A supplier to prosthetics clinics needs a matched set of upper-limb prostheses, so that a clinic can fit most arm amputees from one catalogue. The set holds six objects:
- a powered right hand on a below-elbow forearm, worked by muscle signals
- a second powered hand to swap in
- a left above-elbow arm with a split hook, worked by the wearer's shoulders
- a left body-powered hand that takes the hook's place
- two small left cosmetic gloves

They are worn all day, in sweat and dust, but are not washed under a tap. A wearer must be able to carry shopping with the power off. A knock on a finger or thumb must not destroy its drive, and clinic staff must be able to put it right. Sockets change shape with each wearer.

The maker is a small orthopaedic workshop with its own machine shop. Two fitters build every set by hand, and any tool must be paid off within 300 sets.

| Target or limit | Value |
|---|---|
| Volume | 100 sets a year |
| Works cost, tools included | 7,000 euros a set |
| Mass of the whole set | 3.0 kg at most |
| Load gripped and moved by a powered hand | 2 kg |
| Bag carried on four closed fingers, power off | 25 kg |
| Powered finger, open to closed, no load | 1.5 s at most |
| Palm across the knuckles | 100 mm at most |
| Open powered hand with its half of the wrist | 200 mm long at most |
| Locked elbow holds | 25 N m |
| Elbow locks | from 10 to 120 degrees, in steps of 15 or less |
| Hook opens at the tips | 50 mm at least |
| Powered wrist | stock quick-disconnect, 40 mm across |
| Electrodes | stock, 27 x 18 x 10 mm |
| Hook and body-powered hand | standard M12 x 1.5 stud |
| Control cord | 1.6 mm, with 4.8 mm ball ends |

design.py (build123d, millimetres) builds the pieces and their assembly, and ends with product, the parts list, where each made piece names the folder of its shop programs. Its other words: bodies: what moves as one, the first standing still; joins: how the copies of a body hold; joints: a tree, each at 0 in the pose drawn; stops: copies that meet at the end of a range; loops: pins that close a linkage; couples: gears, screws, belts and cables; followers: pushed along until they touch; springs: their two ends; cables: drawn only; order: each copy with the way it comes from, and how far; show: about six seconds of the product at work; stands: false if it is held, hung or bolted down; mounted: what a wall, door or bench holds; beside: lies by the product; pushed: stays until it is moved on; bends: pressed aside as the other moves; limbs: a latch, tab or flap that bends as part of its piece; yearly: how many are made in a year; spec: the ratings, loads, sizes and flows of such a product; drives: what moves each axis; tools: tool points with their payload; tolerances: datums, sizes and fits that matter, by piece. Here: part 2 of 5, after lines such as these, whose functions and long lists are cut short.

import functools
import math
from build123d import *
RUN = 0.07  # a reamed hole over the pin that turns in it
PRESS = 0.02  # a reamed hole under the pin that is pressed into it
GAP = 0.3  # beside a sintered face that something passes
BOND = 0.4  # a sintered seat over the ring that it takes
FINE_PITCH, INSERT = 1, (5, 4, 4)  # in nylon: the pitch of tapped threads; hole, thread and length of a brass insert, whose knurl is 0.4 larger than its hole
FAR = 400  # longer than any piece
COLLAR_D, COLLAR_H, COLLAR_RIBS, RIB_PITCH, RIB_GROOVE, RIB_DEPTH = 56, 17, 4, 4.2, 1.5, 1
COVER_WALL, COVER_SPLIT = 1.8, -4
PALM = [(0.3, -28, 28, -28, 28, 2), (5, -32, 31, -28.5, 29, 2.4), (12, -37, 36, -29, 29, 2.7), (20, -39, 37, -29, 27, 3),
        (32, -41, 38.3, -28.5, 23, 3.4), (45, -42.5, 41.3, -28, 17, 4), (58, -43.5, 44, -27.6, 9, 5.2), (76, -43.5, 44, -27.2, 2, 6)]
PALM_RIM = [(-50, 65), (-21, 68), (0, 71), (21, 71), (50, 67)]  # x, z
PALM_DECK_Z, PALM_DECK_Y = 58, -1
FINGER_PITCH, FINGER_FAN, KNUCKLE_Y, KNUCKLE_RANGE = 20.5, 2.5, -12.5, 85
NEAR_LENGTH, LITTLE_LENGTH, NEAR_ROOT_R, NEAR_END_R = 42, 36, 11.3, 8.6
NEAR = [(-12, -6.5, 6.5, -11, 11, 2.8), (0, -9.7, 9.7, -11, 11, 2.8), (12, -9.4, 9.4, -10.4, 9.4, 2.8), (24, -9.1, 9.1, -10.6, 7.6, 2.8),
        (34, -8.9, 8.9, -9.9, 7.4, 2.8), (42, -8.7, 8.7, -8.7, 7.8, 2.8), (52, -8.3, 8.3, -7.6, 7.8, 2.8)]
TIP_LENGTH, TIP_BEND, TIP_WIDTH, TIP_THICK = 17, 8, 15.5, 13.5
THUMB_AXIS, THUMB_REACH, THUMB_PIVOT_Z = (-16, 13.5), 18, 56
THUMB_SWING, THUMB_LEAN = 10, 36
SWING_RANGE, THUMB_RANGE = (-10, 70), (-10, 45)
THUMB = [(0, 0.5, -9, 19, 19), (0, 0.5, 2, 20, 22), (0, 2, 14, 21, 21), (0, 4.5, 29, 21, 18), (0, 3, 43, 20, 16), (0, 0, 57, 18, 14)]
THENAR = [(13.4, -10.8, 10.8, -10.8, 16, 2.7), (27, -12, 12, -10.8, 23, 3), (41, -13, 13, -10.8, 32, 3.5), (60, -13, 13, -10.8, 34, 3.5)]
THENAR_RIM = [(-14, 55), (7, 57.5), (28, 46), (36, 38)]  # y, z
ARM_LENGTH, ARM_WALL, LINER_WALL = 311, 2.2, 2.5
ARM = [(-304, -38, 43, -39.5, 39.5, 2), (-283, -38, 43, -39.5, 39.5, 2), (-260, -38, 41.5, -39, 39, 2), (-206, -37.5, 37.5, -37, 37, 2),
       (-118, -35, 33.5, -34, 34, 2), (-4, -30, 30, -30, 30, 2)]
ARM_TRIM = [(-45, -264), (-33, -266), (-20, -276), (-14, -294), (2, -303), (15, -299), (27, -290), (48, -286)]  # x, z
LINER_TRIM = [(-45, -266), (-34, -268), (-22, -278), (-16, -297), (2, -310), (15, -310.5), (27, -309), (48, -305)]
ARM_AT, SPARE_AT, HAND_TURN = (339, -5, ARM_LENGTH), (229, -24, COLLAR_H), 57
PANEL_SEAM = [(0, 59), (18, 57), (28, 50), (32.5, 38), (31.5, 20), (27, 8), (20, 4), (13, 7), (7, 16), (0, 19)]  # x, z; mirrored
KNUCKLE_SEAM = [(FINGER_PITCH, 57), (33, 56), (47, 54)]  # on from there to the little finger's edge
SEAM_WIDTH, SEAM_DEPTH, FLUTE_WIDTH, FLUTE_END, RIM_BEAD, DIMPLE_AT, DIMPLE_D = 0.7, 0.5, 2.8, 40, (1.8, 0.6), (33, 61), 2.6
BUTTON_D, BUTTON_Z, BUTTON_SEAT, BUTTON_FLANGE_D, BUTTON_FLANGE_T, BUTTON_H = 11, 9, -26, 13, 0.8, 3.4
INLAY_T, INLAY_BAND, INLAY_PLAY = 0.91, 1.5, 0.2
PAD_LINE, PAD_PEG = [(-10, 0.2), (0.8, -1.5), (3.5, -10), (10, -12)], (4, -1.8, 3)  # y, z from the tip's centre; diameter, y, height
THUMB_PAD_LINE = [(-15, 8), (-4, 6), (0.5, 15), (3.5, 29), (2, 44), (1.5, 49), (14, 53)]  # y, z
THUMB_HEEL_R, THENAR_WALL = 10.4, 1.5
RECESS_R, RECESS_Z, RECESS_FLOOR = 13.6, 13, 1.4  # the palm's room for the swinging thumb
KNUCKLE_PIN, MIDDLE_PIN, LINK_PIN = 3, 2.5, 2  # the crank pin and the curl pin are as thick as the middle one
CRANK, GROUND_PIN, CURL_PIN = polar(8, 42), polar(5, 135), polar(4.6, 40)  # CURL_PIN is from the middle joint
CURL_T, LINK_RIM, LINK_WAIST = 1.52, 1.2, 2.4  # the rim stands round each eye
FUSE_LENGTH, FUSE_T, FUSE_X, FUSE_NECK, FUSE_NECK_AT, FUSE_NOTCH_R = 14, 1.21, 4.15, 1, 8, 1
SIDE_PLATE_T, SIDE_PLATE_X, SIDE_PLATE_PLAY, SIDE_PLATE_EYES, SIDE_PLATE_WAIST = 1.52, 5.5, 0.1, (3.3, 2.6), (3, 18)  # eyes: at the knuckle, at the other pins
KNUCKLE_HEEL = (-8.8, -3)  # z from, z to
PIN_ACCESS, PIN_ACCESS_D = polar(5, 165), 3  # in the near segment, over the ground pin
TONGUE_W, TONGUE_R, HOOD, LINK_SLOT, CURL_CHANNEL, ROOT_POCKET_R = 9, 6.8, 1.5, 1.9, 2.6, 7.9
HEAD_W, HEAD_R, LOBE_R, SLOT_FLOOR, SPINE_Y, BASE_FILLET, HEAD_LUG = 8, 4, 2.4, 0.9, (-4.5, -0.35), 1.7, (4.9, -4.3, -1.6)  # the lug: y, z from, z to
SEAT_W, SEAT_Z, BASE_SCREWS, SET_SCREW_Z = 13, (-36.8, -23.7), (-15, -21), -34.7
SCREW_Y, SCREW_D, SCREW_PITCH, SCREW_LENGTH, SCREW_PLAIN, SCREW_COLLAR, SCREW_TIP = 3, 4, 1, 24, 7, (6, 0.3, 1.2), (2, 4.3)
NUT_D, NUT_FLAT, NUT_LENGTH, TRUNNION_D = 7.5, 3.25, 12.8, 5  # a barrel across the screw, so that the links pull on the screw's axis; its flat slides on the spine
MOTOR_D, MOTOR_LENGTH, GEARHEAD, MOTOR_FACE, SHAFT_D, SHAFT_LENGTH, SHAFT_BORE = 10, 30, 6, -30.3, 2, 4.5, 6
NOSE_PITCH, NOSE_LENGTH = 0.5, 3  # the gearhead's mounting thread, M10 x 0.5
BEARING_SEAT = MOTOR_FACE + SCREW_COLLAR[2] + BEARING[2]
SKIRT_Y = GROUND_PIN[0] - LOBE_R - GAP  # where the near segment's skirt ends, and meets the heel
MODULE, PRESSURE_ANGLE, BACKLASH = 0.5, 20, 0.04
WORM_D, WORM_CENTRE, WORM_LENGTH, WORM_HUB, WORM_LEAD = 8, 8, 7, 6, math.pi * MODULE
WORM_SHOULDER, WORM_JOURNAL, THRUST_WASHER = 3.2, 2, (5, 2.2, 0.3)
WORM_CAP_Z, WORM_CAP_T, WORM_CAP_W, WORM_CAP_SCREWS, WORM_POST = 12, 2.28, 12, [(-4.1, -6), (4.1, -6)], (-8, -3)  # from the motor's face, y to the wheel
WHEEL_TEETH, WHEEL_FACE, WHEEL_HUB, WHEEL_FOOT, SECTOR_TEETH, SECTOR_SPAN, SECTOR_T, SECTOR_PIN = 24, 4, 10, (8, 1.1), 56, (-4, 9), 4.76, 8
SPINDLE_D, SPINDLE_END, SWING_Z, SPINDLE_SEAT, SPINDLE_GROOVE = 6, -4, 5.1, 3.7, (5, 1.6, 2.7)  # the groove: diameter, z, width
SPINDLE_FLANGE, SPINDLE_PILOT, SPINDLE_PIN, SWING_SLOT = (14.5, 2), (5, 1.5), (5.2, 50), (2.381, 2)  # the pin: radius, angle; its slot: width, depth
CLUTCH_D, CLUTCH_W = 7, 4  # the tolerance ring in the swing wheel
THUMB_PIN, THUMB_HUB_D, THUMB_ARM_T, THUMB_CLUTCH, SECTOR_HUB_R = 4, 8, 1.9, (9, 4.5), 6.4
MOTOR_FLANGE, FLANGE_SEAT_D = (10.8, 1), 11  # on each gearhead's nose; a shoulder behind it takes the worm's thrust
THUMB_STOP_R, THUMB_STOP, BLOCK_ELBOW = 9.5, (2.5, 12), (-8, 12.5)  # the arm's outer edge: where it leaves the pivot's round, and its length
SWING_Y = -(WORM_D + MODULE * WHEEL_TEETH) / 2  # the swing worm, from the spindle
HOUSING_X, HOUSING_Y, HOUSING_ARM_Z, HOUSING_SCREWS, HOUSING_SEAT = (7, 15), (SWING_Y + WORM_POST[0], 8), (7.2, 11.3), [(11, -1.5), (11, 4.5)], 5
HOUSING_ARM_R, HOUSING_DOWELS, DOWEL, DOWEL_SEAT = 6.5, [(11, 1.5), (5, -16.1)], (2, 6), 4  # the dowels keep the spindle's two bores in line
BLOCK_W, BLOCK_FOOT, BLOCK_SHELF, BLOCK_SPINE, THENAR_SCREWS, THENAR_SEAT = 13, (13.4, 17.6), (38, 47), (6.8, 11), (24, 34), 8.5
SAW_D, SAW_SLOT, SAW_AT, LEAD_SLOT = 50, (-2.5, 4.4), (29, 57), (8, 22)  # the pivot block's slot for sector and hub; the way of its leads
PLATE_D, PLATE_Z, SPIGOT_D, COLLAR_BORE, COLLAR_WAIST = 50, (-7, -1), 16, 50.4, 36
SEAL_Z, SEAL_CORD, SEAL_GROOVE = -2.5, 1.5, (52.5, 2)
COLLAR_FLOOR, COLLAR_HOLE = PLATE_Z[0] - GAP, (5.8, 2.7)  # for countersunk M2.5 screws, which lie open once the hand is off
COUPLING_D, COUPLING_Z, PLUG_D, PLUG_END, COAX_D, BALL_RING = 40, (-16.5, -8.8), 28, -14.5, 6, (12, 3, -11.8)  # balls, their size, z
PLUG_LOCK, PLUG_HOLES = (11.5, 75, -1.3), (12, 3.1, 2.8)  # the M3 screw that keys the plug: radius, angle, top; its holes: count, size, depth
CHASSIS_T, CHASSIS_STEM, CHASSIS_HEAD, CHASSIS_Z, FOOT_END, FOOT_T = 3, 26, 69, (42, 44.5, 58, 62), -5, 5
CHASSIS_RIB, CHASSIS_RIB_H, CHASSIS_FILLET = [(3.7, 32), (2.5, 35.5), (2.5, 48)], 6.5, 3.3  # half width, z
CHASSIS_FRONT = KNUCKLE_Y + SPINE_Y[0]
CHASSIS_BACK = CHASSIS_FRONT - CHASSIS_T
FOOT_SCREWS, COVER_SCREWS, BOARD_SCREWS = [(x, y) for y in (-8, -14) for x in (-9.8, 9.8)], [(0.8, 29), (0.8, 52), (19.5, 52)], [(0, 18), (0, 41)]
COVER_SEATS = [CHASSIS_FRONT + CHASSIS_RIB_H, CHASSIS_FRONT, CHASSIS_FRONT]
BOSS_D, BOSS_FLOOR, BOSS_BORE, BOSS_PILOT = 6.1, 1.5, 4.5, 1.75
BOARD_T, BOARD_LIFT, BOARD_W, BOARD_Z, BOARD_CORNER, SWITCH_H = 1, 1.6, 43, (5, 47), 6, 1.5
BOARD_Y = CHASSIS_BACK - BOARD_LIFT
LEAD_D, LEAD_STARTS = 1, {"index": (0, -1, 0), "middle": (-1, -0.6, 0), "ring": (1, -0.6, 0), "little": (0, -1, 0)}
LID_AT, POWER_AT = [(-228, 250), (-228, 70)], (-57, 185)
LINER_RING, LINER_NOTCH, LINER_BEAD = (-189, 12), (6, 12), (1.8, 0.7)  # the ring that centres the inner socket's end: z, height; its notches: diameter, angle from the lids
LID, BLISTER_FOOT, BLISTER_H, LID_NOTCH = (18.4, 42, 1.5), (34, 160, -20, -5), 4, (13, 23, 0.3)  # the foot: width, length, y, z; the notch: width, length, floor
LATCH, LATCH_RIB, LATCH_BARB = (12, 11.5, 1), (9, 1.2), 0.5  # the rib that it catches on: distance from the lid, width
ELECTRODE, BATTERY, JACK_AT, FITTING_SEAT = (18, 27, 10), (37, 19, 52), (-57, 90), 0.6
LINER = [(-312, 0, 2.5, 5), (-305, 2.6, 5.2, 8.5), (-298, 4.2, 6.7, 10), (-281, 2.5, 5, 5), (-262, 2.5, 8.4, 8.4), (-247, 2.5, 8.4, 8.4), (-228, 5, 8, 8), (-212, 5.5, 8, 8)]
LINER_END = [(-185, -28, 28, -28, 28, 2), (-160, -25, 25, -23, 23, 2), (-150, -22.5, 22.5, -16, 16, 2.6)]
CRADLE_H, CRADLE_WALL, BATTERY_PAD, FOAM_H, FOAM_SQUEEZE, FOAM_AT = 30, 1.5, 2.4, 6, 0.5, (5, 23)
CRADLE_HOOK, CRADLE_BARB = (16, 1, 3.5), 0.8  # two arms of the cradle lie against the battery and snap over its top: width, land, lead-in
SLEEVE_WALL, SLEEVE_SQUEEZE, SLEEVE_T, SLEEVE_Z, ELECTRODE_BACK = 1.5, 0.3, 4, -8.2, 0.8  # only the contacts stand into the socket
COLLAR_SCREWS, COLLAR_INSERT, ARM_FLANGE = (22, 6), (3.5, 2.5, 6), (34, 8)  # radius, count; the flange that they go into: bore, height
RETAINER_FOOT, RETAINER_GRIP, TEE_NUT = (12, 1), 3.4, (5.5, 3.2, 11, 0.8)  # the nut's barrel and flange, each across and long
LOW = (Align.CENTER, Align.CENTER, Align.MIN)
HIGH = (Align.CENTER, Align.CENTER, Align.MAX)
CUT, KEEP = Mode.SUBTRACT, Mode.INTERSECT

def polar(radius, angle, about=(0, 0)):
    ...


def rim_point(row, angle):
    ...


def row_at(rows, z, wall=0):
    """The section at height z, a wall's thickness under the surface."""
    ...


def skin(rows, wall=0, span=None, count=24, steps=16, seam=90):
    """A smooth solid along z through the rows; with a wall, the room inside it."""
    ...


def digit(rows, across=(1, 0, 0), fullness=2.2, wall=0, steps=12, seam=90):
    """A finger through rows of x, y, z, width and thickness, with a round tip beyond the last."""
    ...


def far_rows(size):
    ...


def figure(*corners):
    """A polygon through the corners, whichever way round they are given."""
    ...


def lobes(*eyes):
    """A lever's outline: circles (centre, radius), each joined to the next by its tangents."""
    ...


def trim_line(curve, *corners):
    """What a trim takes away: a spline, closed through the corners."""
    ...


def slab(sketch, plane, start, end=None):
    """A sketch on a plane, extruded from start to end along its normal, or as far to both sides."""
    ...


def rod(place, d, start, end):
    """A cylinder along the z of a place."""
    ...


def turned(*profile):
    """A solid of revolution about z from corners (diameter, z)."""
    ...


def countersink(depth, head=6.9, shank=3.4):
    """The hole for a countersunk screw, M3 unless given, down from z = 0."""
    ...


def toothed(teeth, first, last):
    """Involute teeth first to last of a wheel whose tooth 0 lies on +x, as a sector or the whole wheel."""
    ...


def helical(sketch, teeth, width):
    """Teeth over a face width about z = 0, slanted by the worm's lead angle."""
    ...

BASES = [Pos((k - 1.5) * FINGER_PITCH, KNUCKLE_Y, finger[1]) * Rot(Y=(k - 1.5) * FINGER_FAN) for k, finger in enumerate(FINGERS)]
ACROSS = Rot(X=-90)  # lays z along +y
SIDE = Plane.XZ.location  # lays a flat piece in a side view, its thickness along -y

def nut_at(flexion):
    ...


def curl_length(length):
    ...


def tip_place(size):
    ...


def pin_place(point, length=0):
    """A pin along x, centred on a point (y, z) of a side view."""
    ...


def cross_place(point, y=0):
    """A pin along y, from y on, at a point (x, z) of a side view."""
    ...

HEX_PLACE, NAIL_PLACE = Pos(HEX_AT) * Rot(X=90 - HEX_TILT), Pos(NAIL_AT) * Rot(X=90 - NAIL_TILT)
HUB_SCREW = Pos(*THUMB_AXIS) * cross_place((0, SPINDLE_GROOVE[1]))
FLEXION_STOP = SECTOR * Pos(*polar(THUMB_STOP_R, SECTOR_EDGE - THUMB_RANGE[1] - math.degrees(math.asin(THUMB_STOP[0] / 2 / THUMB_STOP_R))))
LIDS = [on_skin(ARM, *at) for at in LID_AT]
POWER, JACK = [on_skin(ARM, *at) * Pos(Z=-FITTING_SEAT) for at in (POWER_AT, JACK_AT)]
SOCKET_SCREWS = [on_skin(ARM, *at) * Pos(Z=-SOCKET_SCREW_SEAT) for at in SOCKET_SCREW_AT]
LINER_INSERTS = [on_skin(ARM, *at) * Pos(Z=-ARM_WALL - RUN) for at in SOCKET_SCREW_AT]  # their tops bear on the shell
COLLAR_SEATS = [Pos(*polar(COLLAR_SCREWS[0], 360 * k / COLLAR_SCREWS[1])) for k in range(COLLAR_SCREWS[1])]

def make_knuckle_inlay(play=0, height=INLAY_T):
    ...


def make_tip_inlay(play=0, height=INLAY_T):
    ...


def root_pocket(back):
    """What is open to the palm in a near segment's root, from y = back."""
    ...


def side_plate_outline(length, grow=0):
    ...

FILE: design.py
def make_near_segment(length=NEAR_LENGTH):
    inner, outer = SIDE_PLATE_X - SIDE_PLATE_PLAY, SIDE_PLATE_X + SIDE_PLATE_T + 2 * SIDE_PLATE_PLAY
    with BuildPart() as near:
        add(skin([(z * length / NEAR_LENGTH, *rest) for z, *rest in NEAR], span=(-NEAR_ROOT_R - 1, length + NEAR_END_R + 1), count=16, steps=10))
        with BuildSketch(Plane.YZ):  # round about both pivots
            Circle(NEAR_ROOT_R)
            Rectangle(2 * NEAR_ROOT_R, length + HOOD, align=(Align.CENTER, Align.MIN))
            with Locations((0, length)):
                Circle(NEAR_END_R)
        extrude(amount=FINGER_PITCH, both=True, mode=KEEP)
        with BuildSketch(Plane.YZ):  # room for the knuckle base
            Circle(ROOT_POCKET_R)
            add(root_pocket(SKIRT_Y))
        extrude(amount=HEAD_W / 2 + GAP, both=True, mode=CUT)
        with BuildSketch(Plane.YZ):  # room for the fuse links, round a boss on each cheek
            add(root_pocket(SCREW_Y - TRUNNION_D / 2 - LINK_RIM - GAP))
            Circle(KNUCKLE_PIN, mode=CUT)
        extrude(amount=outer, both=True, mode=CUT)
        with BuildSketch(Plane.YZ.offset(inner), Plane.YZ.offset(-outer)):  # the plates slide in from the root
            add(side_plate_outline(length, SIDE_PLATE_PLAY))
            add(root_pocket(-SIDE_PLATE_EYES[0] - SIDE_PLATE_PLAY))
        extrude(amount=outer - inner, mode=CUT)
        with BuildSketch(Plane.YZ):  # their slots open into the fork
            with Locations((0, length)):
                Circle(TONGUE_R + GAP)
            add(side_plate_outline(length, SIDE_PLATE_PLAY), mode=KEEP)
        extrude(amount=outer, both=True, mode=CUT)
        with BuildSketch(Plane.YZ):  # fork for the far segment's tongue; the hood over it is the extension stop
            with Locations((0, length)):
                Circle(TONGUE_R + GAP)
                add(figure((-1.5, -9.8), (FINGER_PITCH, -9.8), (FINGER_PITCH, FINGER_PITCH), (-FINGER_PITCH, FINGER_PITCH), (-FINGER_PITCH, HOOD), (-1.5, HOOD)))
        extrude(amount=TONGUE_W / 2 + GAP, both=True, mode=CUT)
        with BuildSketch(Plane.YZ):  # the coupling link's channel
            add(figure((-7, 0), (4, 0), (6, length), (-4, length)))
        extrude(amount=CURL_CHANNEL / 2, both=True, mode=CUT)
        for point, d in (((0, 0), KNUCKLE_PIN - PRESS), (CRANK, MIDDLE_PIN + GAP), ((0, length), MIDDLE_PIN - PRESS)):
            add(rod(pin_place(point), d, -FINGER_PITCH, FINGER_PITCH), mode=CUT)
        add(rod(pin_place(PIN_ACCESS), PIN_ACCESS_D, 0, FINGER_PITCH), mode=CUT)
        add(Pos(Z=length) * HEX_PLACE * make_knuckle_inlay(INLAY_PLAY, 3), mode=CUT)
    return near.part


def make_little_near_segment():
    return make_near_segment(LITTLE_LENGTH)


def pad_room(reach=TIP_WIDTH):
    """What the rubber pad takes of a finger, from the centre of its tip."""
    with BuildPart() as room:
        add(slab(figure((-reach, PAD_LINE[0][1]), *PAD_LINE, (reach, PAD_LINE[-1][1]), (reach, reach), (-reach, reach)), Plane.YZ, reach))
        add(rod(Pos(Y=PAD_PEG[1]), PAD_PEG[0], -PAD_PEG[2], PAD_PEG[2]), mode=CUT)  # locating peg
    return room.part


def make_far_segment(size):
    shoulder = NEAR_END_R + 0.4
    with BuildPart() as far:
        add(digit(far_rows(size), fullness=2.6))
        with BuildSketch(Plane.YZ):  # the tongue's round end, under the near segment's hood
            add(figure((-FINGER_PITCH, HOOD + 0.1), (-FINGER_PITCH, -FINGER_PITCH), (FINGER_PITCH, -FINGER_PITCH), (FINGER_PITCH, HOOD + 0.1)))
            Circle(TONGUE_R, mode=CUT)
        extrude(amount=FINGER_PITCH, both=True, mode=CUT)
        with BuildSketch(Plane.YZ.offset(TONGUE_W / 2), Plane.YZ.offset(-TONGUE_W * 1.5)):  # shoulders
            Circle(shoulder)
            Rectangle(FINGER_PITCH, shoulder + GAP, align=(Align.MIN, Align.MIN))
        extrude(amount=TONGUE_W, mode=CUT)
        with BuildSketch(Plane.YZ):  # slot for the coupling link
            add(figure((-4, -shoulder), (FINGER_PITCH, -shoulder), (FINGER_PITCH, 5.8), (0.6, 5.8), (0.6, 0)))
        extrude(amount=CURL_T / 2 + GAP, both=True, mode=CUT)
        add(rod(pin_place((0, 0)), MIDDLE_PIN + RUN, -TONGUE_W, TONGUE_W), mode=CUT)
        add(rod(pin_place(CURL_PIN), MIDDLE_PIN, -TONGUE_W, TONGUE_W), mode=CUT)
        add(tip_place(size) * pad_room(), mode=CUT)
        add(tip_place(size) * NAIL_PLACE * make_tip_inlay(INLAY_PLAY, 3), mode=CUT)
    return far.part


def make_long_far_segment():
    return make_far_segment("long")


def make_medium_far_segment():
    return make_far_segment("medium")


def make_short_far_segment():
    return make_far_segment("short")


def fingertip():
    return digit([(0, 0, -TIP_LENGTH, 16.4, 15), (0, 0, -TIP_LENGTH / 2, 15.8, 13.8), (0, 0, 0, TIP_WIDTH, TIP_THICK)], fullness=2.6, steps=5, seam=270)


def make_finger_pad():
    with BuildPart() as pad:
        add(fingertip())
        add(pad_room(), mode=KEEP)
    return pad.part


def link(length, thickness, *pins):
    """A flat link that turns on two pins of these diameters."""
    with BuildPart() as bar:
        with BuildSketch():
            Rectangle(length, LINK_WAIST, align=(Align.MIN, Align.CENTER))
            for x, d in zip((0, length), pins):
                with Locations((x, 0)):
                    Circle(d / 2 + LINK_RIM)
                    Circle((d + RUN) / 2, mode=CUT)
        extrude(amount=thickness)
    return bar.part


def make_fuse_link():
    """With the crank pin pushed out it slips off its trunnion, and the drive stays together"""
    with BuildPart() as fuse:
        add(link(FUSE_LENGTH, FUSE_T, TRUNNION_D, MIDDLE_PIN))
        with Locations((FUSE_NECK_AT, 0)), GridLocations(0, FUSE_NECK + 2 * FUSE_NOTCH_R, 1, 2):
            Hole(FUSE_NOTCH_R)
    return fuse.part


def make_coupling_link():
    return link(curl_length(NEAR_LENGTH), CURL_T, LINK_PIN, MIDDLE_PIN)


def make_little_coupling_link():
    return link(curl_length(LITTLE_LENGTH), CURL_T, LINK_PIN, MIDDLE_PIN)


def corners_at(sketch, *points):
    return [v for v in sketch.vertices() if any(math.dist((v.X, v.Y), p) < 0.01 for p in points)]


def make_knuckle_base():
    (back, front), (lug, under, over) = SPINE_Y, HEAD_LUG
    nose, axis, instep = SCREW_Y + SEAT_W / 2, Pos(0, SCREW_Y), (back, KNUCKLE_HEEL[0] - 0.5)
    with BuildPart() as base:
        with BuildSketch(Plane.YZ) as side:
            add(figure((back, SEAT_Z[0]), (nose, SEAT_Z[0]), (nose, SEAT_Z[1]), (front, SEAT_Z[1]), (front, under), (lug, under), (lug, over), polar(HEAD_R, 21),
                       GROUND_PIN, polar(LOBE_R, 177, GROUND_PIN), (SKIRT_Y, KNUCKLE_HEEL[1]), (SKIRT_Y, KNUCKLE_HEEL[0]), instep))
            fillet(corners_at(side, (front, SEAT_Z[1]), (front, under), instep), BASE_FILLET)
            add(lobes(((0, 0), HEAD_R), (GROUND_PIN, LOBE_R)))
        extrude(amount=SEAT_W / 2, both=True)
        with Locations(*((way * (HEAD_W + SEAT_W) / 2, 0, SEAT_Z[1]) for way in (-1, 1))):
            Box(SEAT_W, FAR, FAR, align=LOW, mode=CUT)
        with Locations((0, 0, SLOT_FLOOR)):
            Box(LINK_SLOT, FAR, FAR, align=LOW, mode=CUT)
        add(rod(pin_place((0, 0)), KNUCKLE_PIN + RUN, -HEAD_W, HEAD_W), mode=CUT)
        add(rod(pin_place(GROUND_PIN), LINK_PIN, -HEAD_W, HEAD_W), mode=CUT)
        # The gearhead's pilot and thread, the thrust bearing's room, and the screw's two journals
        for d, top in ((MOTOR_D + PRESS, MOTOR_FACE - NOSE_LENGTH), (MOTOR_D, MOTOR_FACE + 2), (MOTOR_D - NOSE_PITCH, BEARING_SEAT),
                       (SCREW_D + RUN, SEAT_Z[1] + BASE_FILLET), (SCREW_TIP[0] + RUN, over)):
            add(rod(axis, d, SEAT_Z[0], top), mode=CUT)
        for z in (*BASE_SCREWS, SET_SCREW_Z):  # M2.5
            add(rod(cross_place((0, z)), 2.5, back, 0.5), mode=CUT)
    return base.part


def drive_nut_profile():
    ends, shoulder = eased(TRUNNION_D, -NUT_LENGTH / 2, NUT_LENGTH / 2, GAP), FUSE_X - RUN
    return [*ends[:2], (TRUNNION_D, -shoulder), (NUT_D, -shoulder), (NUT_D, shoulder), (TRUNNION_D, shoulder), *ends[2:]]


def make_drive_nut():
    with BuildPart() as nut:
        add(solid_of(drive_nut_profile()))
        split(bisect_by=Plane.YZ.offset(-NUT_FLAT))
        add(rod(ACROSS, SCREW_D, -NUT_D, NUT_D), mode=CUT)
    return nut.part


def lead_screw_profile():
    (d, start, end), (tip, length) = SCREW_COLLAR, SCREW_TIP
    return [(d, start), (d, end), (SCREW_D, end), (SCREW_D, SCREW_LENGTH - 0.6), (SCREW_D - 1.2, SCREW_LENGTH), (tip, SCREW_LENGTH),
            *eased(tip, 0, SCREW_LENGTH + length, GAP)[2:]]


def make_lead_screw():
    with BuildPart() as screw:
        add(solid_of(lead_screw_profile()))
        Cylinder(SHAFT_D / 2, SHAFT_BORE, align=LOW, mode=CUT)
    return screw.part


# ---------------------------------------------------------------- Powered hand: thumb
def thumb_pad_room():
    (near_y, _), (far_y, _) = THUMB_PAD_LINE[0], THUMB_PAD_LINE[-1]
    return slab(trim_line(THUMB_PAD_LINE[1:-1], THUMB_PAD_LINE[-1], (far_y, 80), (near_y, 80), THUMB_PAD_LINE[0]), Plane.YZ, FINGER_PITCH)


def make_thumb():
    room, behind = HEAD_R + 0.5, SECTOR_HUB_R + GAP
    heel = BLOCK_ELBOW[0] + THUMB_LEAN - THUMB_RANGE[0]  # wide open, the heel lies flat on the pivot block's edge
    with BuildPart() as thumb:
        add(digit(THUMB, fullness=2.8))
        with BuildSketch(Plane.YZ):  # round heel
            Rectangle(FAR, FAR, align=(Align.CENTER, Align.MAX))
            Circle(THUMB_HEEL_R, mode=CUT)
        extrude(amount=FINGER_PITCH, both=True, mode=CUT)
        with BuildSketch(Plane.YZ):  # fork over the pivot block
            Circle(room)
            inner, outer = polar(room, 100), polar(HEAD_R, heel)
            add(figure(inner, polar(FINGER_PITCH, 190, inner), (0, -FINGER_PITCH), polar(FINGER_PITCH, heel - 90, outer), outer))
        extrude(amount=BLOCK_W / 2 + GAP, both=True, mode=CUT)
        with BuildSketch(Plane.YZ.offset(SAW_SLOT[0] - GAP)):  # slot for sector and hub
            add(figure((-FINGER_PITCH, -behind), (0, -behind), (behind, 0), (behind, SECTOR_PIN + room), (-FINGER_PITCH, SECTOR_PIN + room)))
            Circle(behind)
        extrude(amount=SAW_SLOT[1] - SAW_SLOT[0] + 2 * GAP, mode=CUT)
        for z, d in ((0, THUMB_PIN), (SECTOR_PIN, MIDDLE_PIN)):
            add(rod(pin_place((0, z)), d - PRESS, -FINGER_PITCH, FINGER_PITCH), mode=CUT)
        add(thumb_pad_room(), mode=CUT)
    return thumb.part


def sector_notch():
    """Room in the pad for the hub, and for the sector's teeth wherever the clutch has let the thumb go."""
    return Box(2 * (SAW_SLOT[1] + GAP), FAR, MODULE * (SECTOR_TEETH + 2) + 2 * GAP, mode=Mode.PRIVATE)


def make_thumb_pad():
    with BuildPart() as pad:
        add(digit(THUMB, fullness=2.8))
        add(thumb_pad_room(), mode=KEEP)
        add(sector_notch(), mode=CUT)
    return pad.part


def make_pivot_block():
    inner, outer = BLOCK_SPINE
    nose, pivot = -BLOCK_W / 2, (THUMB_REACH, THUMB_PIVOT_Z)
    (back, front), top = WORM_POST, THUMB_PIVOT_Z - WORM_CENTRE + WORM_CAP_Z
    hollows = [(inner, BLOCK_FOOT[1]), (inner, BLOCK_SHELF[0]), (front, BLOCK_SHELF[1]), (inner, BLOCK_SHELF[1]), (outer, BLOCK_SHELF[0] - 6)]
    leaves = polar(HEAD_R, BLOCK_ELBOW[0], pivot)
    elbow = polar(BLOCK_ELBOW[1], BLOCK_ELBOW[0] - 90, leaves)  # the open thumb's heel stops on this edge
    with BuildPart() as block:
        with BuildSketch(Plane.YZ) as side:
            add(figure((nose, BLOCK_FOOT[0]), (nose, BLOCK_FOOT[1]), *hollows[:2], (back, BLOCK_SHELF[0]), (back, top), (front, top), *hollows[2:4],
                       polar(HEAD_R, 147, pivot), leaves, elbow, hollows[4], (outer, BLOCK_FOOT[0])))
            fillet(corners_at(side, *hollows, elbow), BASE_FILLET)
            with Locations(pivot):
                Circle(HEAD_R)
                Circle((THUMB_PIN + RUN) / 2, mode=CUT)
            with Locations(*(((inner + outer) / 2, z) for z in THENAR_SCREWS)):  # M2
                Circle(1, mode=CUT)
        extrude(amount=BLOCK_W / 2, both=True)
        add(rod(pin_place(SAW_AT), SAW_D, *SAW_SLOT), mode=CUT)
        add(rod(Pos(), MOTOR_D + PRESS, BLOCK_SHELF[0] - 2, top), mode=CUT)
        add(rod(Pos(), FLANGE_SEAT_D, BLOCK_SHELF[1], top), mode=CUT)
        add([rod(Pos(*at), 2, top - 6, top) for at in WORM_CAP_SCREWS], mode=CUT)  # M2
        add(rod(FLEXION_STOP, THUMB_STOP[0] - PRESS, -BLOCK_W, BLOCK_W), mode=CUT)
        add(rod(Pos(Z=BLOCK_FOOT[0]), SPINDLE_PILOT[0], 0, SPINDLE_PILOT[1] + 0.2), mode=CUT)
        add(rod(Pos(*polar(*SPINDLE_PIN)), LINK_PIN, *BLOCK_FOOT), mode=CUT)
        add(Pos(Z=BLOCK_FOOT[1]) * countersink(BLOCK_FOOT[1] - BLOCK_FOOT[0]), mode=CUT)
        add(rod(Pos(Z=sum(BLOCK_SHELF) / 2) * SIDE, 2.5, 0, BLOCK_W), mode=CUT)  # M2.5, for the motor's set screw
    return block.part


def make_thenar_cover():
    screws = [pin_place((sum(BLOCK_SPINE) / 2, z)) for z in THENAR_SCREWS]
    with BuildPart() as cover:
        add(skin(THENAR, steps=8, seam=270))
        add(skin(THENAR, THENAR_WALL, (THENAR[0][0] - 1, THENAR[-1][0] + 1), steps=8, seam=270), mode=CUT)
        add(slab(figure(*THENAR_RIM, (THENAR_RIM[-1][0], FAR), (THENAR_RIM[0][0], FAR)), Plane.YZ, FINGER_PITCH), mode=CUT)
        Box(LEAD_SLOT[0], FAR, LEAD_SLOT[1], align=(Align.CENTER, Align.MAX, Align.MIN), mode=CUT)  # the way of the motor's lead
        for place, z in zip(screws, THENAR_SCREWS):
            add(rod(place, BOSS_D, BLOCK_W / 2, row_at(THENAR, z)[2] - 0.9))
            add(rod(place, 2.3, 0, BLOCK_W), mode=CUT)
            add(rod(place, 4.2, THENAR_SEAT, FINGER_PITCH), mode=CUT)
    return cover.part


def worm_profile():
    tip, start, end = WORM_D + 2 * MODULE, WORM_CENTRE - WORM_LENGTH / 2, WORM_CENTRE + WORM_LENGTH / 2
    shoulder, top = WORM_CAP_Z - RUN, WORM_CAP_Z + WORM_CAP_T
    return [(WORM_HUB, THRUST_WASHER[2]), (WORM_HUB, start), (tip, start), (tip, end), (WORM_SHOULDER, end), (WORM_SHOULDER, shoulder),
            (WORM_JOURNAL, shoulder), (WORM_JOURNAL, top - GAP), (WORM_JOURNAL - 2 * GAP, top)]

def make_worm():
    root, tip, flank = WORM_D / 2 - 1.25 * MODULE, WORM_D / 2 + 1.2 * MODULE, math.tan(math.radians(PRESSURE_ANGLE))
    narrow, wide = (WORM_LEAD / 4 + (r - WORM_D / 2) * flank for r in (root, tip))
    with BuildPart() as groove:
        with BuildLine():
            Helix(WORM_LEAD, WORM_LEAD, WORM_D / 2)
        with BuildSketch(Plane.XZ):
            add(figure((root, -narrow), (tip, -wide), (tip, wide), (root, narrow)))
        sweep(is_frenet=True)
    with BuildPart() as worm:
        add(Rot(Z=90) * turned((0, THRUST_WASHER[2]), *worm_profile(), (0, worm_profile()[-1][1])))
        for turn in range(-3, 3):
            add(Pos(Z=WORM_CENTRE + turn * WORM_LEAD) * groove.part, mode=CUT)
        Cylinder(SHAFT_D / 2, SHAFT_BORE, align=LOW, mode=CUT)
    return worm.part


def make_worm_cap():
    """The bearing of a worm's tip, which takes its thrust off the gearhead"""
    (back, front), half = WORM_POST, WORM_CAP_W / 2
    with BuildPart() as cap:
        with BuildSketch() as plan:
            add(figure((-half, back), (half, back), (half, front), polar(3, 35), polar(3, 145), (-half, front)))
            fillet([v for v in plan.vertices() if v.Y < 0], 1)
            Circle(3)
        extrude(amount=WORM_CAP_T)
        Hole((WORM_JOURNAL + RUN) / 2)
        with Locations(*WORM_CAP_SCREWS):
            Hole(2.2 / 2)
    return cap.part


def spindle_profile():
    (flange, thickness), (pilot, height), seat = SPINDLE_FLANGE, SPINDLE_PILOT, BLOCK_FOOT[0]
    return [*eased(SPINDLE_D, SPINDLE_END, 0)[:2], (SPINDLE_D, seat - thickness), (flange, seat - thickness), (flange, seat), (pilot - PRESS, seat),
            *eased(pilot - PRESS, seat, seat + height, GAP)[2:]]


def make_swing_spindle():
    """The pivot block is screwed down on its flange; a set screw in the wheel's hub runs in its groove and keeps it in."""
    root, z, width = SPINDLE_GROOVE
    with BuildPart() as spindle:
        add(solid_of(spindle_profile()))
        add(Pos(Z=z - width / 2) * tube(SPINDLE_D + 1, root, width), mode=CUT)
        add(rod(Pos(), 3, BLOCK_FOOT[1] - 9, BLOCK_FOOT[1]), mode=CUT)  # M3
        with Locations(polar(*SPINDLE_PIN)):
            Hole(LINK_PIN / 2)
    return spindle.part


def wheel_hub_profile():
    (d, height), foot = WHEEL_FOOT, PLATE_Z[1] + 0.1 - SWING_Z
    return [(d, foot), (d, foot + height), (WHEEL_HUB, foot + height), (WHEEL_HUB, -WHEEL_FACE / 2)]


def make_swing_wheel():
    with BuildPart() as wheel:
        add(helical(toothed(WHEEL_TEETH, 0, WHEEL_TEETH - 1), WHEEL_TEETH, WHEEL_FACE))
        add(solid_of(wheel_hub_profile()))
        Hole((SPINDLE_D + RUN) / 2)
        add(rod(Pos(Z=WHEEL_FACE / 2), CLUTCH_D, 0, -CLUTCH_W), mode=CUT)
        add(rod(cross_place((0, SPINDLE_GROOVE[1] - SWING_Z)), 2.5, 0, WHEEL_HUB), mode=CUT)  # M2.5
    return wheel.part


def make_thumb_sector():
    with BuildPart() as sector:
        add(helical(toothed(SECTOR_TEETH, *SECTOR_SPAN), SECTOR_TEETH, SECTOR_T))
        Cylinder(SECTOR_HUB_R, SECTOR_T)
        Hole(THUMB_CLUTCH[0] / 2)
    return sector.part


def make_thumb_hub():
    """Its spigot carries the sector on the tolerance ring, and its arm is pinned to the thumb"""
    shoulder = SECTOR_T / 2
    with BuildPart() as hub:
        with BuildSketch(Plane.XY.offset(shoulder)):
            add(lobes(((0, 0), THUMB_CLUTCH[0] / 2 + 0.5), ((0, SECTOR_PIN), MIDDLE_PIN)))
        extrude(amount=THUMB_ARM_T)
        add(solid_of([*eased(THUMB_HUB_D, -shoulder, shoulder, GAP)[:2], (THUMB_HUB_D, shoulder)]))
        Hole((THUMB_PIN - PRESS) / 2)
        with Locations((0, SECTOR_PIN)):
            Hole((MIDDLE_PIN - PRESS) / 2)
    return hub.part


def stop_arc(radius, start, end, play):
    """Radius and end angles of the centre line of a slot, in which a pin with that play goes from start to end."""
    short = math.degrees(play / 2 / radius)
    return radius, start + short, end - short


def stop_slot(radius, start, end, width):
    with BuildSketch() as slot:
        with BuildLine(mode=Mode.PRIVATE):
            arc = CenterArc((0, 0), radius, start, end - start)
        SlotArc(arc, width)
    return slot.sketch


def swing_arc():
    return stop_arc(SPINDLE_PIN[0], *(SPINDLE_PIN[1] + THUMB_SWING + end for end in SWING_RANGE), SWING_SLOT[0] - LINK_PIN)


def make_swing_housing():
    (left, right), (back, front) = HOUSING_X, HOUSING_Y
    end, wall = WORM_CENTRE - WORM_CAP_Z, SWING_Y + WORM_POST[1]
    hollows = [(left, front - 2 * HOUSING_ARM_R), (left, wall)]
    with BuildPart() as housing:
        with BuildSketch(Plane.XY.offset(PLATE_Z[1])) as plan:
            add(figure((end, back), (right, back), (right, front), (0, front), (0, hollows[0][1]), *hollows, (end, wall)))
            fillet(corners_at(plan, *hollows), BASE_FILLET)
            with Locations((0, front - HOUSING_ARM_R)):
                Circle(HOUSING_ARM_R)
            Circle((SPINDLE_D + RUN) / 2, mode=CUT)
        extrude(amount=HOUSING_ARM_Z[1] - PLATE_Z[1])
        with Locations((left - FAR / 2, SWING_Y + FAR / 2, HOUSING_ARM_Z[0])):  # room for the wheel
            Box(FAR, FAR, FAR, align=HIGH, mode=CUT)
        add(slab(stop_slot(*swing_arc(), SWING_SLOT[0]), Plane.XY, HOUSING_ARM_Z[1] - SWING_SLOT[1], HOUSING_ARM_Z[1]), mode=CUT)
        add(rod(pin_place((SWING_Y, SWING_Z)), MOTOR_D + PRESS, end, right), mode=CUT)
        add(rod(pin_place((SWING_Y, SWING_Z)), FLANGE_SEAT_D, end, WORM_CENTRE + MOTOR_FLANGE[1]), mode=CUT)
        add([rod(Pos(*at, PLATE_Z[1]), DOWEL[0] + PRESS / 2, 0, DOWEL[1] - DOWEL_SEAT + 1) for at in HOUSING_DOWELS], mode=CUT)
        add([rod(pin_place((SWING_Y + y, SWING_Z + x)), 2, end, end + 6) for x, y in WORM_CAP_SCREWS], mode=CUT)  # M2
        add(rod(cross_place(((left + right) / 2, SWING_Z)), 2.5, back, SWING_Y), mode=CUT)
        for at in HOUSING_SCREWS:
            add(rod(Pos(*at), 2.2, PLATE_Z[1], HOUSING_SEAT), mode=CUT)
            add(rod(Pos(*at), 4.2, HOUSING_SEAT, HOUSING_ARM_Z[1]), mode=CUT)
    return housing.part


# ---------------------------------------------------------------- Powered hand: palm and wrist
def thumb_recess(grow, floor):
    x, y = THUMB_AXIS[0] + RECESS_R + grow, THUMB_AXIS[1] - RECESS_R - grow
    with BuildSketch() as plan:
        add(figure((x, y), (x, FAR), (-FAR, FAR), (-FAR, y)))
        fillet(corners_at(plan, (x, y)), RECESS_R + grow)
    return slab(plan.sketch, Plane.XY, floor, FAR)


def palm_skin(wall=0):
    return skin(PALM, wall, (PALM[0][0] - wall / 4, PALM[-1][0] + wall), count=40)


@functools.cache
def palm_shell():
    """Both covers as one hollow body."""
    with BuildPart() as room:
        add(palm_skin(COVER_WALL))
        add(thumb_recess(COVER_WALL - 0.4, RECESS_Z - RECESS_FLOOR), mode=CUT)
        with Locations((0, PALM_DECK_Y + FAR / 2, PALM_DECK_Z - COVER_WALL)):
            Box(FAR, FAR, FAR, align=LOW, mode=CUT)
    with BuildPart() as bead:  # along the rim under the knuckles
        add(slab(trim_line([(x, z - RIM_BEAD[0]) for x, z in PALM_RIM], (PALM_RIM[-1][0], FAR), (PALM_RIM[0][0], FAR)), Plane.XZ, FAR))
        add(palm_skin(-RIM_BEAD[1]), mode=KEEP)
    with BuildPart() as shell:
        add(palm_skin())
        add(bead.part)
        add(thumb_recess(0, RECESS_Z), mode=CUT)
        add(room.part, mode=CUT)
        add(slab(figure((KNUCKLE_Y + 2, PALM[-1][0] + 2), (COVER_SPLIT + 1, PALM_DECK_Z), (FAR, PALM_DECK_Z), (FAR, FAR)), Plane.YZ, FAR), mode=CUT)
        add(slab(trim_line(PALM_RIM, (PALM_RIM[-1][0], FAR), (PALM_RIM[0][0], FAR)), Plane.XZ, FAR), mode=CUT)
    return shell.part


def back_grooves():
    """The seams round the back panel and under the knuckles, and the three flutes between the knuckles."""
    with BuildSketch() as lines:
        seam = Edge.make_spline([Vector(p) for p in PANEL_SEAM + [(-x, z) for x, z in PANEL_SEAM[-2:0:-1]]], periodic=True)
        for side, mode in ((1, Mode.ADD), (-1, CUT)):
            edge = [seam @ (k / 60) + Vector(0, 0, side * SEAM_WIDTH / 2).cross(seam % (k / 60)) for k in range(59, -1, -1)]
            add(Face(Wire([Edge.make_spline(edge, periodic=True)])), mode=mode)
        with GridLocations(FINGER_PITCH, 0, 3, 1):
            add(figure((-GAP, FLUTE_END), (GAP, FLUTE_END), (FLUTE_WIDTH / 2, PALM[-1][0]), (-FLUTE_WIDTH / 2, PALM[-1][0])))
        SlotArc(Edge.make_three_point_arc(*KNUCKLE_SEAM), SEAM_WIDTH)
        with Locations(DIMPLE_AT):
            Circle(DIMPLE_D / 2)
    with BuildPart() as grooves:
        add(slab(lines.sketch, Plane.XZ, -2 * COVER_SPLIT, COLLAR_D))
        add(palm_skin(SEAM_DEPTH), mode=CUT)
    return grooves.part


def make_back_cover():
    button = cross_place((0, BUTTON_Z))
    with BuildPart() as cover:
        add(palm_shell())
        split(bisect_by=Plane.XZ.offset(-COVER_SPLIT))
        add(back_grooves(), mode=CUT)
        for at in COVER_SCREWS:
            add(rod(cross_place(at), 5, CHASSIS_BACK, row_at(PALM, at[1])[3] + 1.1))
            add(rod(cross_place(at), BOSS_PILOT, CHASSIS_BACK, CHASSIS_BACK - 5.7), mode=CUT)
        add(rod(button, BUTTON_FLANGE_D + 1, BUTTON_SEAT, BUTTON_SEAT - 1.5))
        add(rod(button, BUTTON_D + GAP, BUTTON_SEAT, -FAR), mode=CUT)
    return cover.part


def make_palm_cover():
    with BuildPart() as bosses:
        add([rod(cross_place(at), BOSS_D, seat, COLLAR_D) for at, seat in zip(COVER_SCREWS, COVER_SEATS)])
        add(palm_skin(COVER_WALL / 2), mode=KEEP)
        with Locations(BASES[2] * Pos(0, *nut_at(KNUCKLE_RANGE))):  # a notch for the ring finger's nut at the end of its stroke
            Box(NUT_LENGTH / 2 + 2 * GAP, NUT_D, NUT_D, align=(Align.MAX, Align.CENTER, Align.CENTER), mode=CUT)
    with BuildPart() as cover:
        add(palm_shell())
        split(bisect_by=Plane.XZ.offset(-COVER_SPLIT), keep=Keep.BOTTOM)
        add(bosses.part)
        for at, seat in zip(COVER_SCREWS, COVER_SEATS):
            add(rod(cross_place(at), 2.4, seat, 0), mode=CUT)
            add(rod(cross_place(at), BOSS_BORE, seat + BOSS_FLOOR, FAR), mode=CUT)
        add(rod(Pos(*THUMB_AXIS), SPINDLE_FLANGE[0] + 2 * BOND, HOUSING_ARM_Z[1], RECESS_Z), mode=CUT)
        add(rod(HUB_SCREW, 2.8, 0, COLLAR_D), mode=CUT)  # for the key of the swing wheel's screw
        add(slab(lobes((THUMB_AXIS, LEAD_SLOT[0] / 2), ((THUMB_AXIS[0], COVER_SPLIT), LEAD_SLOT[0] / 2)), Plane.XY, SWING_Z, LEAD_SLOT[1]), mode=CUT)
    return cover.part


def button_profile():
    stem = BUTTON_SEAT - (BOARD_Y - BOARD_T - SWITCH_H - GAP)
    return [(3, stem), (3, -BUTTON_FLANGE_T), (BUTTON_FLANGE_D, -BUTTON_FLANGE_T), (BUTTON_FLANGE_D, 0), (BUTTON_D, 0), (BUTTON_D, BUTTON_H - 0.6), (BUTTON_D - 2.4, BUTTON_H)]


def solid_of(profile, bore=0):
    """A turned piece from its outer profile (diameter, z) and a plain bore."""
    with BuildPart() as piece:
        with BuildSketch(Plane.XZ):
            add(figure((bore / 2, profile[0][1]), *((d / 2, z) for d, z in profile), (bore / 2, profile[-1][1])))
        revolve(axis=Axis.Z)
    return piece.part


def make_mode_button():
    return solid_of(button_profile())


def chassis_face():
    """The upright of the chassis seen from the back, with its holes."""
    stem, head = CHASSIS_STEM / 2, CHASSIS_HEAD / 2
    seats = [(base * Pos(Z=z)).position for base in BASES for z in BASE_SCREWS]
    half = [(stem, PLATE_Z[1]), (stem, CHASSIS_Z[0]), (head, CHASSIS_Z[1]), (head, CHASSIS_Z[2]), (stem, CHASSIS_Z[3])]
    with BuildSketch() as face:
        add(figure(*half, *((-x, z) for x, z in half[::-1])))
        fillet([v for v in face.vertices() if v.Y > 0], CHASSIS_FILLET)
        for d, places in ((2.7, [(at.X, at.Z) for at in seats]), (2.4, COVER_SCREWS), (2, BOARD_SCREWS)):  # the last are M2
            with Locations(*places):
                Circle(d / 2, mode=CUT)
    return face.sketch


def chassis_rib():
    """The rib between the middle motors, and the foot that it stands on."""
    foot = PLATE_Z[1] + FOOT_T
    half = [(CHASSIS_STEM / 2, PLATE_Z[1]), (CHASSIS_STEM / 2, foot), (CHASSIS_RIB[0][0], foot), *CHASSIS_RIB]
    with BuildSketch() as rib:
        add(figure(*half, *((-x, z) for x, z in half[::-1])))
        fillet(corners_at(rib, *((side * x, z) for x, z in (half[2], half[4]) for side in (-1, 1))), CHASSIS_FILLET)
    return rib.sketch


def make_chassis():
    with BuildPart() as chassis:
        add(slab(chassis_rib(), Plane.XZ, -CHASSIS_FRONT - CHASSIS_RIB_H, -CHASSIS_FRONT))
        add(slab(chassis_face(), Plane.XZ, -CHASSIS_FRONT, -CHASSIS_BACK))
        with Locations((0, CHASSIS_BACK, PLATE_Z[1])):
            Box(CHASSIS_STEM, FOOT_END - CHASSIS_BACK, FOOT_T, align=(Align.CENTER, Align.MIN, Align.MIN))
        add([rod(Pos(*at), 3.4, PLATE_Z[1], PLATE_Z[1] + FOOT_T) for at in FOOT_SCREWS], mode=CUT)
        add(rod(cross_place(COVER_SCREWS[0]), 2.4, CHASSIS_BACK, 0), mode=CUT)
        add([rod(cross_place(at, CHASSIS_BACK), 2, 0, 4) for at in BOARD_SCREWS], mode=CUT)
    return chassis.part


def make_control_board():
    with BuildPart() as board:
        with BuildSketch() as plan:
            with Locations((0, sum(BOARD_Z) / 2)):
                Rectangle(BOARD_W, BOARD_Z[1] - BOARD_Z[0])
            chamfer(plan.vertices().group_by(Axis.Y)[0], BOARD_CORNER)
            with Locations(*BOARD_SCREWS):
                Circle(2.2 / 2, mode=CUT)
            with Locations(COVER_SCREWS[0]):
                Circle(5.6 / 2, mode=CUT)
        extrude(amount=BOARD_T)
    return board.part


def tube(outside, bore, length):
    with BuildPart() as ring:
        Cylinder(outside / 2, length, align=LOW)
        Hole(bore / 2)
    return ring.part


def eased(d, start, end, edge=0.5):
    """The profile of a cylinder with both edges broken."""
    return [(d - 2 * edge, start), (d, start + edge), (d, end - edge), (d - 2 * edge, end)]


def make_wrist_plate():
    with BuildPart() as plate:
        add(solid_of(eased(PLATE_D, *PLATE_Z), SPIGOT_D))
        with Locations(*FOOT_SCREWS, polar(*PLUG_LOCK[:2])):  # M3
            Hole(1.5)
        with Locations((*THUMB_AXIS, PLATE_Z[1])):
            Hole((SPINDLE_D + RUN) / 2, SPINDLE_SEAT)  # blind, so that nothing passes the wrist seal
            with Locations(*HOUSING_SCREWS):  # M2
                Hole(1)
            with Locations(*HOUSING_DOWELS):
                Hole((DOWEL[0] - PRESS) / 2, DOWEL_SEAT)
    return plate.part


def collar_bore():
    seat, floor = COUPLING_D - 4 * PRESS, COLLAR_FLOOR
    return [(seat + 1, -COLLAR_H), (seat, 0.5 - COLLAR_H), (seat, COUPLING_Z[1]), (COLLAR_WAIST, COUPLING_Z[1]), (COLLAR_WAIST, floor),
            (COLLAR_BORE, floor), (COLLAR_BORE, -0.5), (COLLAR_BORE + 1, 0)]


def make_wrist_collar():
    with BuildPart() as collar:
        add(turned(*eased(COLLAR_D, -COLLAR_H, 0), *collar_bore()[::-1]))
        with Locations(*((0, 0, -k * RIB_PITCH - RIB_GROOVE / 2) for k in range(1, COLLAR_RIBS))):
            add(tube(2 * COLLAR_D, COLLAR_D - 2 * RIB_DEPTH, RIB_GROOVE), mode=CUT)
        with Locations((0, 0, SEAL_Z)):
            Cylinder(SEAL_GROOVE[0] / 2, SEAL_GROOVE[1], mode=CUT)
        with Locations(*COLLAR_SEATS):
            add(Pos(Z=COLLAR_FLOOR) * countersink(COLLAR_H, *COLLAR_HOLE), mode=CUT)
    return collar.part


# ---------------------------------------------------------------- Powered forearm
def blister():
    with BuildPart() as bump:
        with BuildSketch(Plane((0, *BLISTER_FOOT[2:]))):
            RectangleRounded(*BLISTER_FOOT[:2], BLISTER_FOOT[0] / 2 - 1)
        with BuildSketch(Plane.XY.offset(BLISTER_H)):
            RectangleRounded(LID[0] + 5, LID[1] + 2.6, 2)
        loft()
    return bump.part


def dovetail(play=0):
    """A lid's section, from its underside."""
    half, rise = LID[0] / 2 + play, LID[2] + play
    return figure((-half - LID[2], 0), (half + LID[2], 0), (half - play, rise), (play - half, rise))


def make_forearm_shell():
    with BuildPart() as shell:
        add(skin(ARM, steps=12, seam=20))
        add([lid * blister() for lid in LIDS])
        add(skin(ARM, ARM_WALL, (-ARM_LENGTH, -COLLAR_H - ARM_FLANGE[1]), steps=12, seam=20), mode=CUT)
        add(rod(Pos(), COLLAR_D + BOND, -COLLAR_H, 0), mode=CUT)
        add(rod(Pos(), ARM_FLANGE[0], -2 * COLLAR_H, 0), mode=CUT)
        add([rod(Rot(Z=HAND_TURN) * place, COLLAR_INSERT[0], -COLLAR_H - ARM_FLANGE[1] - 1, 0) for place in COLLAR_SEATS], mode=CUT)
        add(slab(trim_line(ARM_TRIM, (ARM_TRIM[-1][0], -FAR), (ARM_TRIM[0][0], -FAR)), Plane.XZ, FAR), mode=CUT)
        with Locations(*LIDS):
            Box(ELECTRODE[0] + 2 * GAP, ELECTRODE[1] + 6 * LEAD_D, 2 * ELECTRODE[2], mode=CUT)
            for start, end in ((0, LATCH_RIB[0]), (sum(LATCH_RIB), LID_NOTCH[1])):
                with Locations((0, -(LID[1] + start + end) / 2, LID_NOTCH[2])):
                    Box(LID_NOTCH[0], end - start, ELECTRODE[2], align=LOW, mode=CUT)
        for lid in LIDS:
            add(lid * Pos(Z=BLISTER_H - LID[2]) * slab(dovetail(GAP), Plane.XZ, -LID[1] / 2 - GAP, LID[1])[0], mode=CUT)
        for place, thread, head in ((POWER, 12, 18), (JACK, 8, 10)):
            add(rod(place, thread + 5, -0.9, -5))
            add(rod(place, head + 0.4, 0, 5), mode=CUT)
            add(rod(place, thread - FINE_PITCH, 1, -6), mode=CUT)  # sintered at its core size, then tapped
        for place in SOCKET_SCREWS:
            add(rod(place, 8.4, 0, 5), mode=CUT)
            add(rod(place, 4.4, 1, -6), mode=CUT)
    return shell.part


def make_inner_socket():
    top = LINER_END[-1][0]
    outside = [row_at(ARM, z, under) for z, under, _, _ in LINER] + LINER_END
    inside = [row_at(ARM, z, under)[:3] + row_at(ARM, z, wings)[3:] for z, _, under, wings in LINER] + [row_at(LINER_END, row[0] - LINER_WALL, LINER_WALL) for row in LINER_END]
    z, height = LINER_RING
    (width, land, lead_in), flank, arm = CRADLE_HOOK, BATTERY[1] / 2, (BATTERY[1] + BATTERY_PAD) / 2
    rim, catch = top + CRADLE_H, top + BATTERY_PAD + BATTERY[2] + GAP
    with BuildPart() as ring:  # with the overlap at the elbow it takes the arm's bending off the screws
        add(skin(ARM, ARM_WALL + BOND / 2, (z - height / 2, z + height / 2), steps=2, seam=110))
        with Locations(*(rim_point(row_at(ARM, z, ARM_WALL + 1), angle + LINER_NOTCH[1]) for _, angle in LID_AT)):  # for the electrodes' leads
            Hole(LINER_NOTCH[0] / 2)
    with BuildPart() as bead:  # the rolled rim
        add(slab(trim_line([(x, low + LINER_BEAD[0]) for x, low in LINER_TRIM], (LINER_TRIM[-1][0], -FAR), (LINER_TRIM[0][0], -FAR)), Plane.XZ, FAR))
        add(skin(outside, -LINER_BEAD[1], steps=28, seam=20), mode=KEEP)
    with BuildPart() as socket:
        add(skin(outside, steps=28, seam=20))
        add([ring.part, bead.part])
        with BuildSketch(Plane.XY.offset(top - 2)):  # battery cradle
            SlotOverall(*(size + BATTERY_PAD + 2 * CRADLE_WALL for size in BATTERY[:2]))
        extrude(amount=CRADLE_H + 2)
        with BuildSketch(Plane.XY.offset(top)):
            SlotOverall(*(size + BATTERY_PAD for size in BATTERY[:2]))
        extrude(amount=CRADLE_H, mode=CUT)
        with BuildSketch(Plane.YZ):  # its two hooks
            add(figure((arm, rim), (arm + CRADLE_WALL, rim), (arm + CRADLE_WALL, catch + land + lead_in), (arm, catch + land + lead_in),
                       (flank - CRADLE_BARB, catch + land), (flank - CRADLE_BARB, catch), (flank, catch), (flank, catch - lead_in), (arm, catch - 2 * lead_in)))
            mirror(about=Plane.YZ)
        extrude(amount=width / 2, both=True)
        add(skin(inside, steps=28, seam=20), mode=CUT)
        add(slab(trim_line(LINER_TRIM, (LINER_TRIM[-1][0], -FAR), (LINER_TRIM[0][0], -FAR)), Plane.XZ, FAR), mode=CUT)
        with Locations(*LIDS):
            Box(ELECTRODE[0] + 2 * SLEEVE_WALL, ELECTRODE[1] + 2 * SLEEVE_WALL, 3 * ELECTRODE[2], mode=CUT)
        add([rod(place, INSERT[0], 1, -INSERT[2] - 1) for place in LINER_INSERTS], mode=CUT)  # blind
    return socket.part


def make_battery_pad():
    with BuildPart() as pad:
        with BuildSketch():
            SlotOverall(*BATTERY[:2])
        extrude(amount=BATTERY_PAD)
    return pad.part


def make_battery_collar():
    with BuildPart() as collar:
        with BuildSketch():
            SlotOverall(*(size + BATTERY_PAD for size in BATTERY[:2]))
            SlotOverall(*(size - 2 * FOAM_SQUEEZE for size in BATTERY[:2]), mode=CUT)
        extrude(amount=FOAM_H)
    return collar.part


def make_electrode_sleeve():
    """The elastic mount of an electrode"""
    with BuildPart() as sleeve:
        with BuildSketch():
            Rectangle(*(size + 2 * SLEEVE_WALL for size in ELECTRODE[:2]))
            Rectangle(*(size - 2 * SLEEVE_SQUEEZE for size in ELECTRODE[:2]), mode=CUT)
        extrude(amount=SLEEVE_T)
    return sleeve.part


def make_electrode_pad():
    """Between lid and electrode it keeps the contacts on the skin"""
    with BuildPart() as pad:
        Box(ELECTRODE[0] - 4, ELECTRODE[1] - 7, BATTERY_PAD, align=LOW)
    return pad.part


def make_electrode_lid():
    """Slides into its dovetail until the latch drops behind the rib in the notch."""
    root, catch = -LID[1] / 2, GAP - LID[1] / 2 - LATCH_RIB[0]
    tip = root - LATCH[1]
    with BuildPart() as lid:
        add(slab(dovetail(), Plane.XZ, LID[1] / 2))
        with BuildSketch(Plane.YZ):
            add(figure((root, 0), (catch + 2, 0), (catch + 0.6, -LATCH_BARB), (catch, -LATCH_BARB), (catch, 0), (tip, 0),
                       (tip, LID[2]), (tip + 1.5, LID[2]), (tip + 2.5, LATCH[2]), (root, LATCH[2])))
        extrude(amount=LATCH[0] / 2, both=True)
    return lid.part


# ---------------------------------------------------------------- Cable arm: socket and harness
def beyond_wing(wing, side, inset=0):
    """What lies beyond a wing's trim line, or beyond a line inside it."""
    line = Edge.make_spline([Vector(p) for p in wing])
    edge = [tuple(line @ (k / 24) + Vector(0, 0, inset).cross(line % (k / 24)))[:2] for k in range(24)] + [wing[-1]] if inset else wing
    return slab(trim_line(edge, (-FAR, wing[-1][1]), (-FAR, FAR), (FAR, FAR), (FAR, edge[0][1])), Plane.XZ, 0, side)


def retainer_hole(seat):
    """Through the wall under a retainer, and sunk on the inside for its nut's flange"""
    barrel, flange = TEE_NUT[0] + 0.1, TEE_NUT[2] + 2 * GAP
    return seat * turned((0, 1), (barrel, 1), (barrel, -RETAINER_GRIP), (flange, -RETAINER_GRIP), (flange, -11), (0, -11))
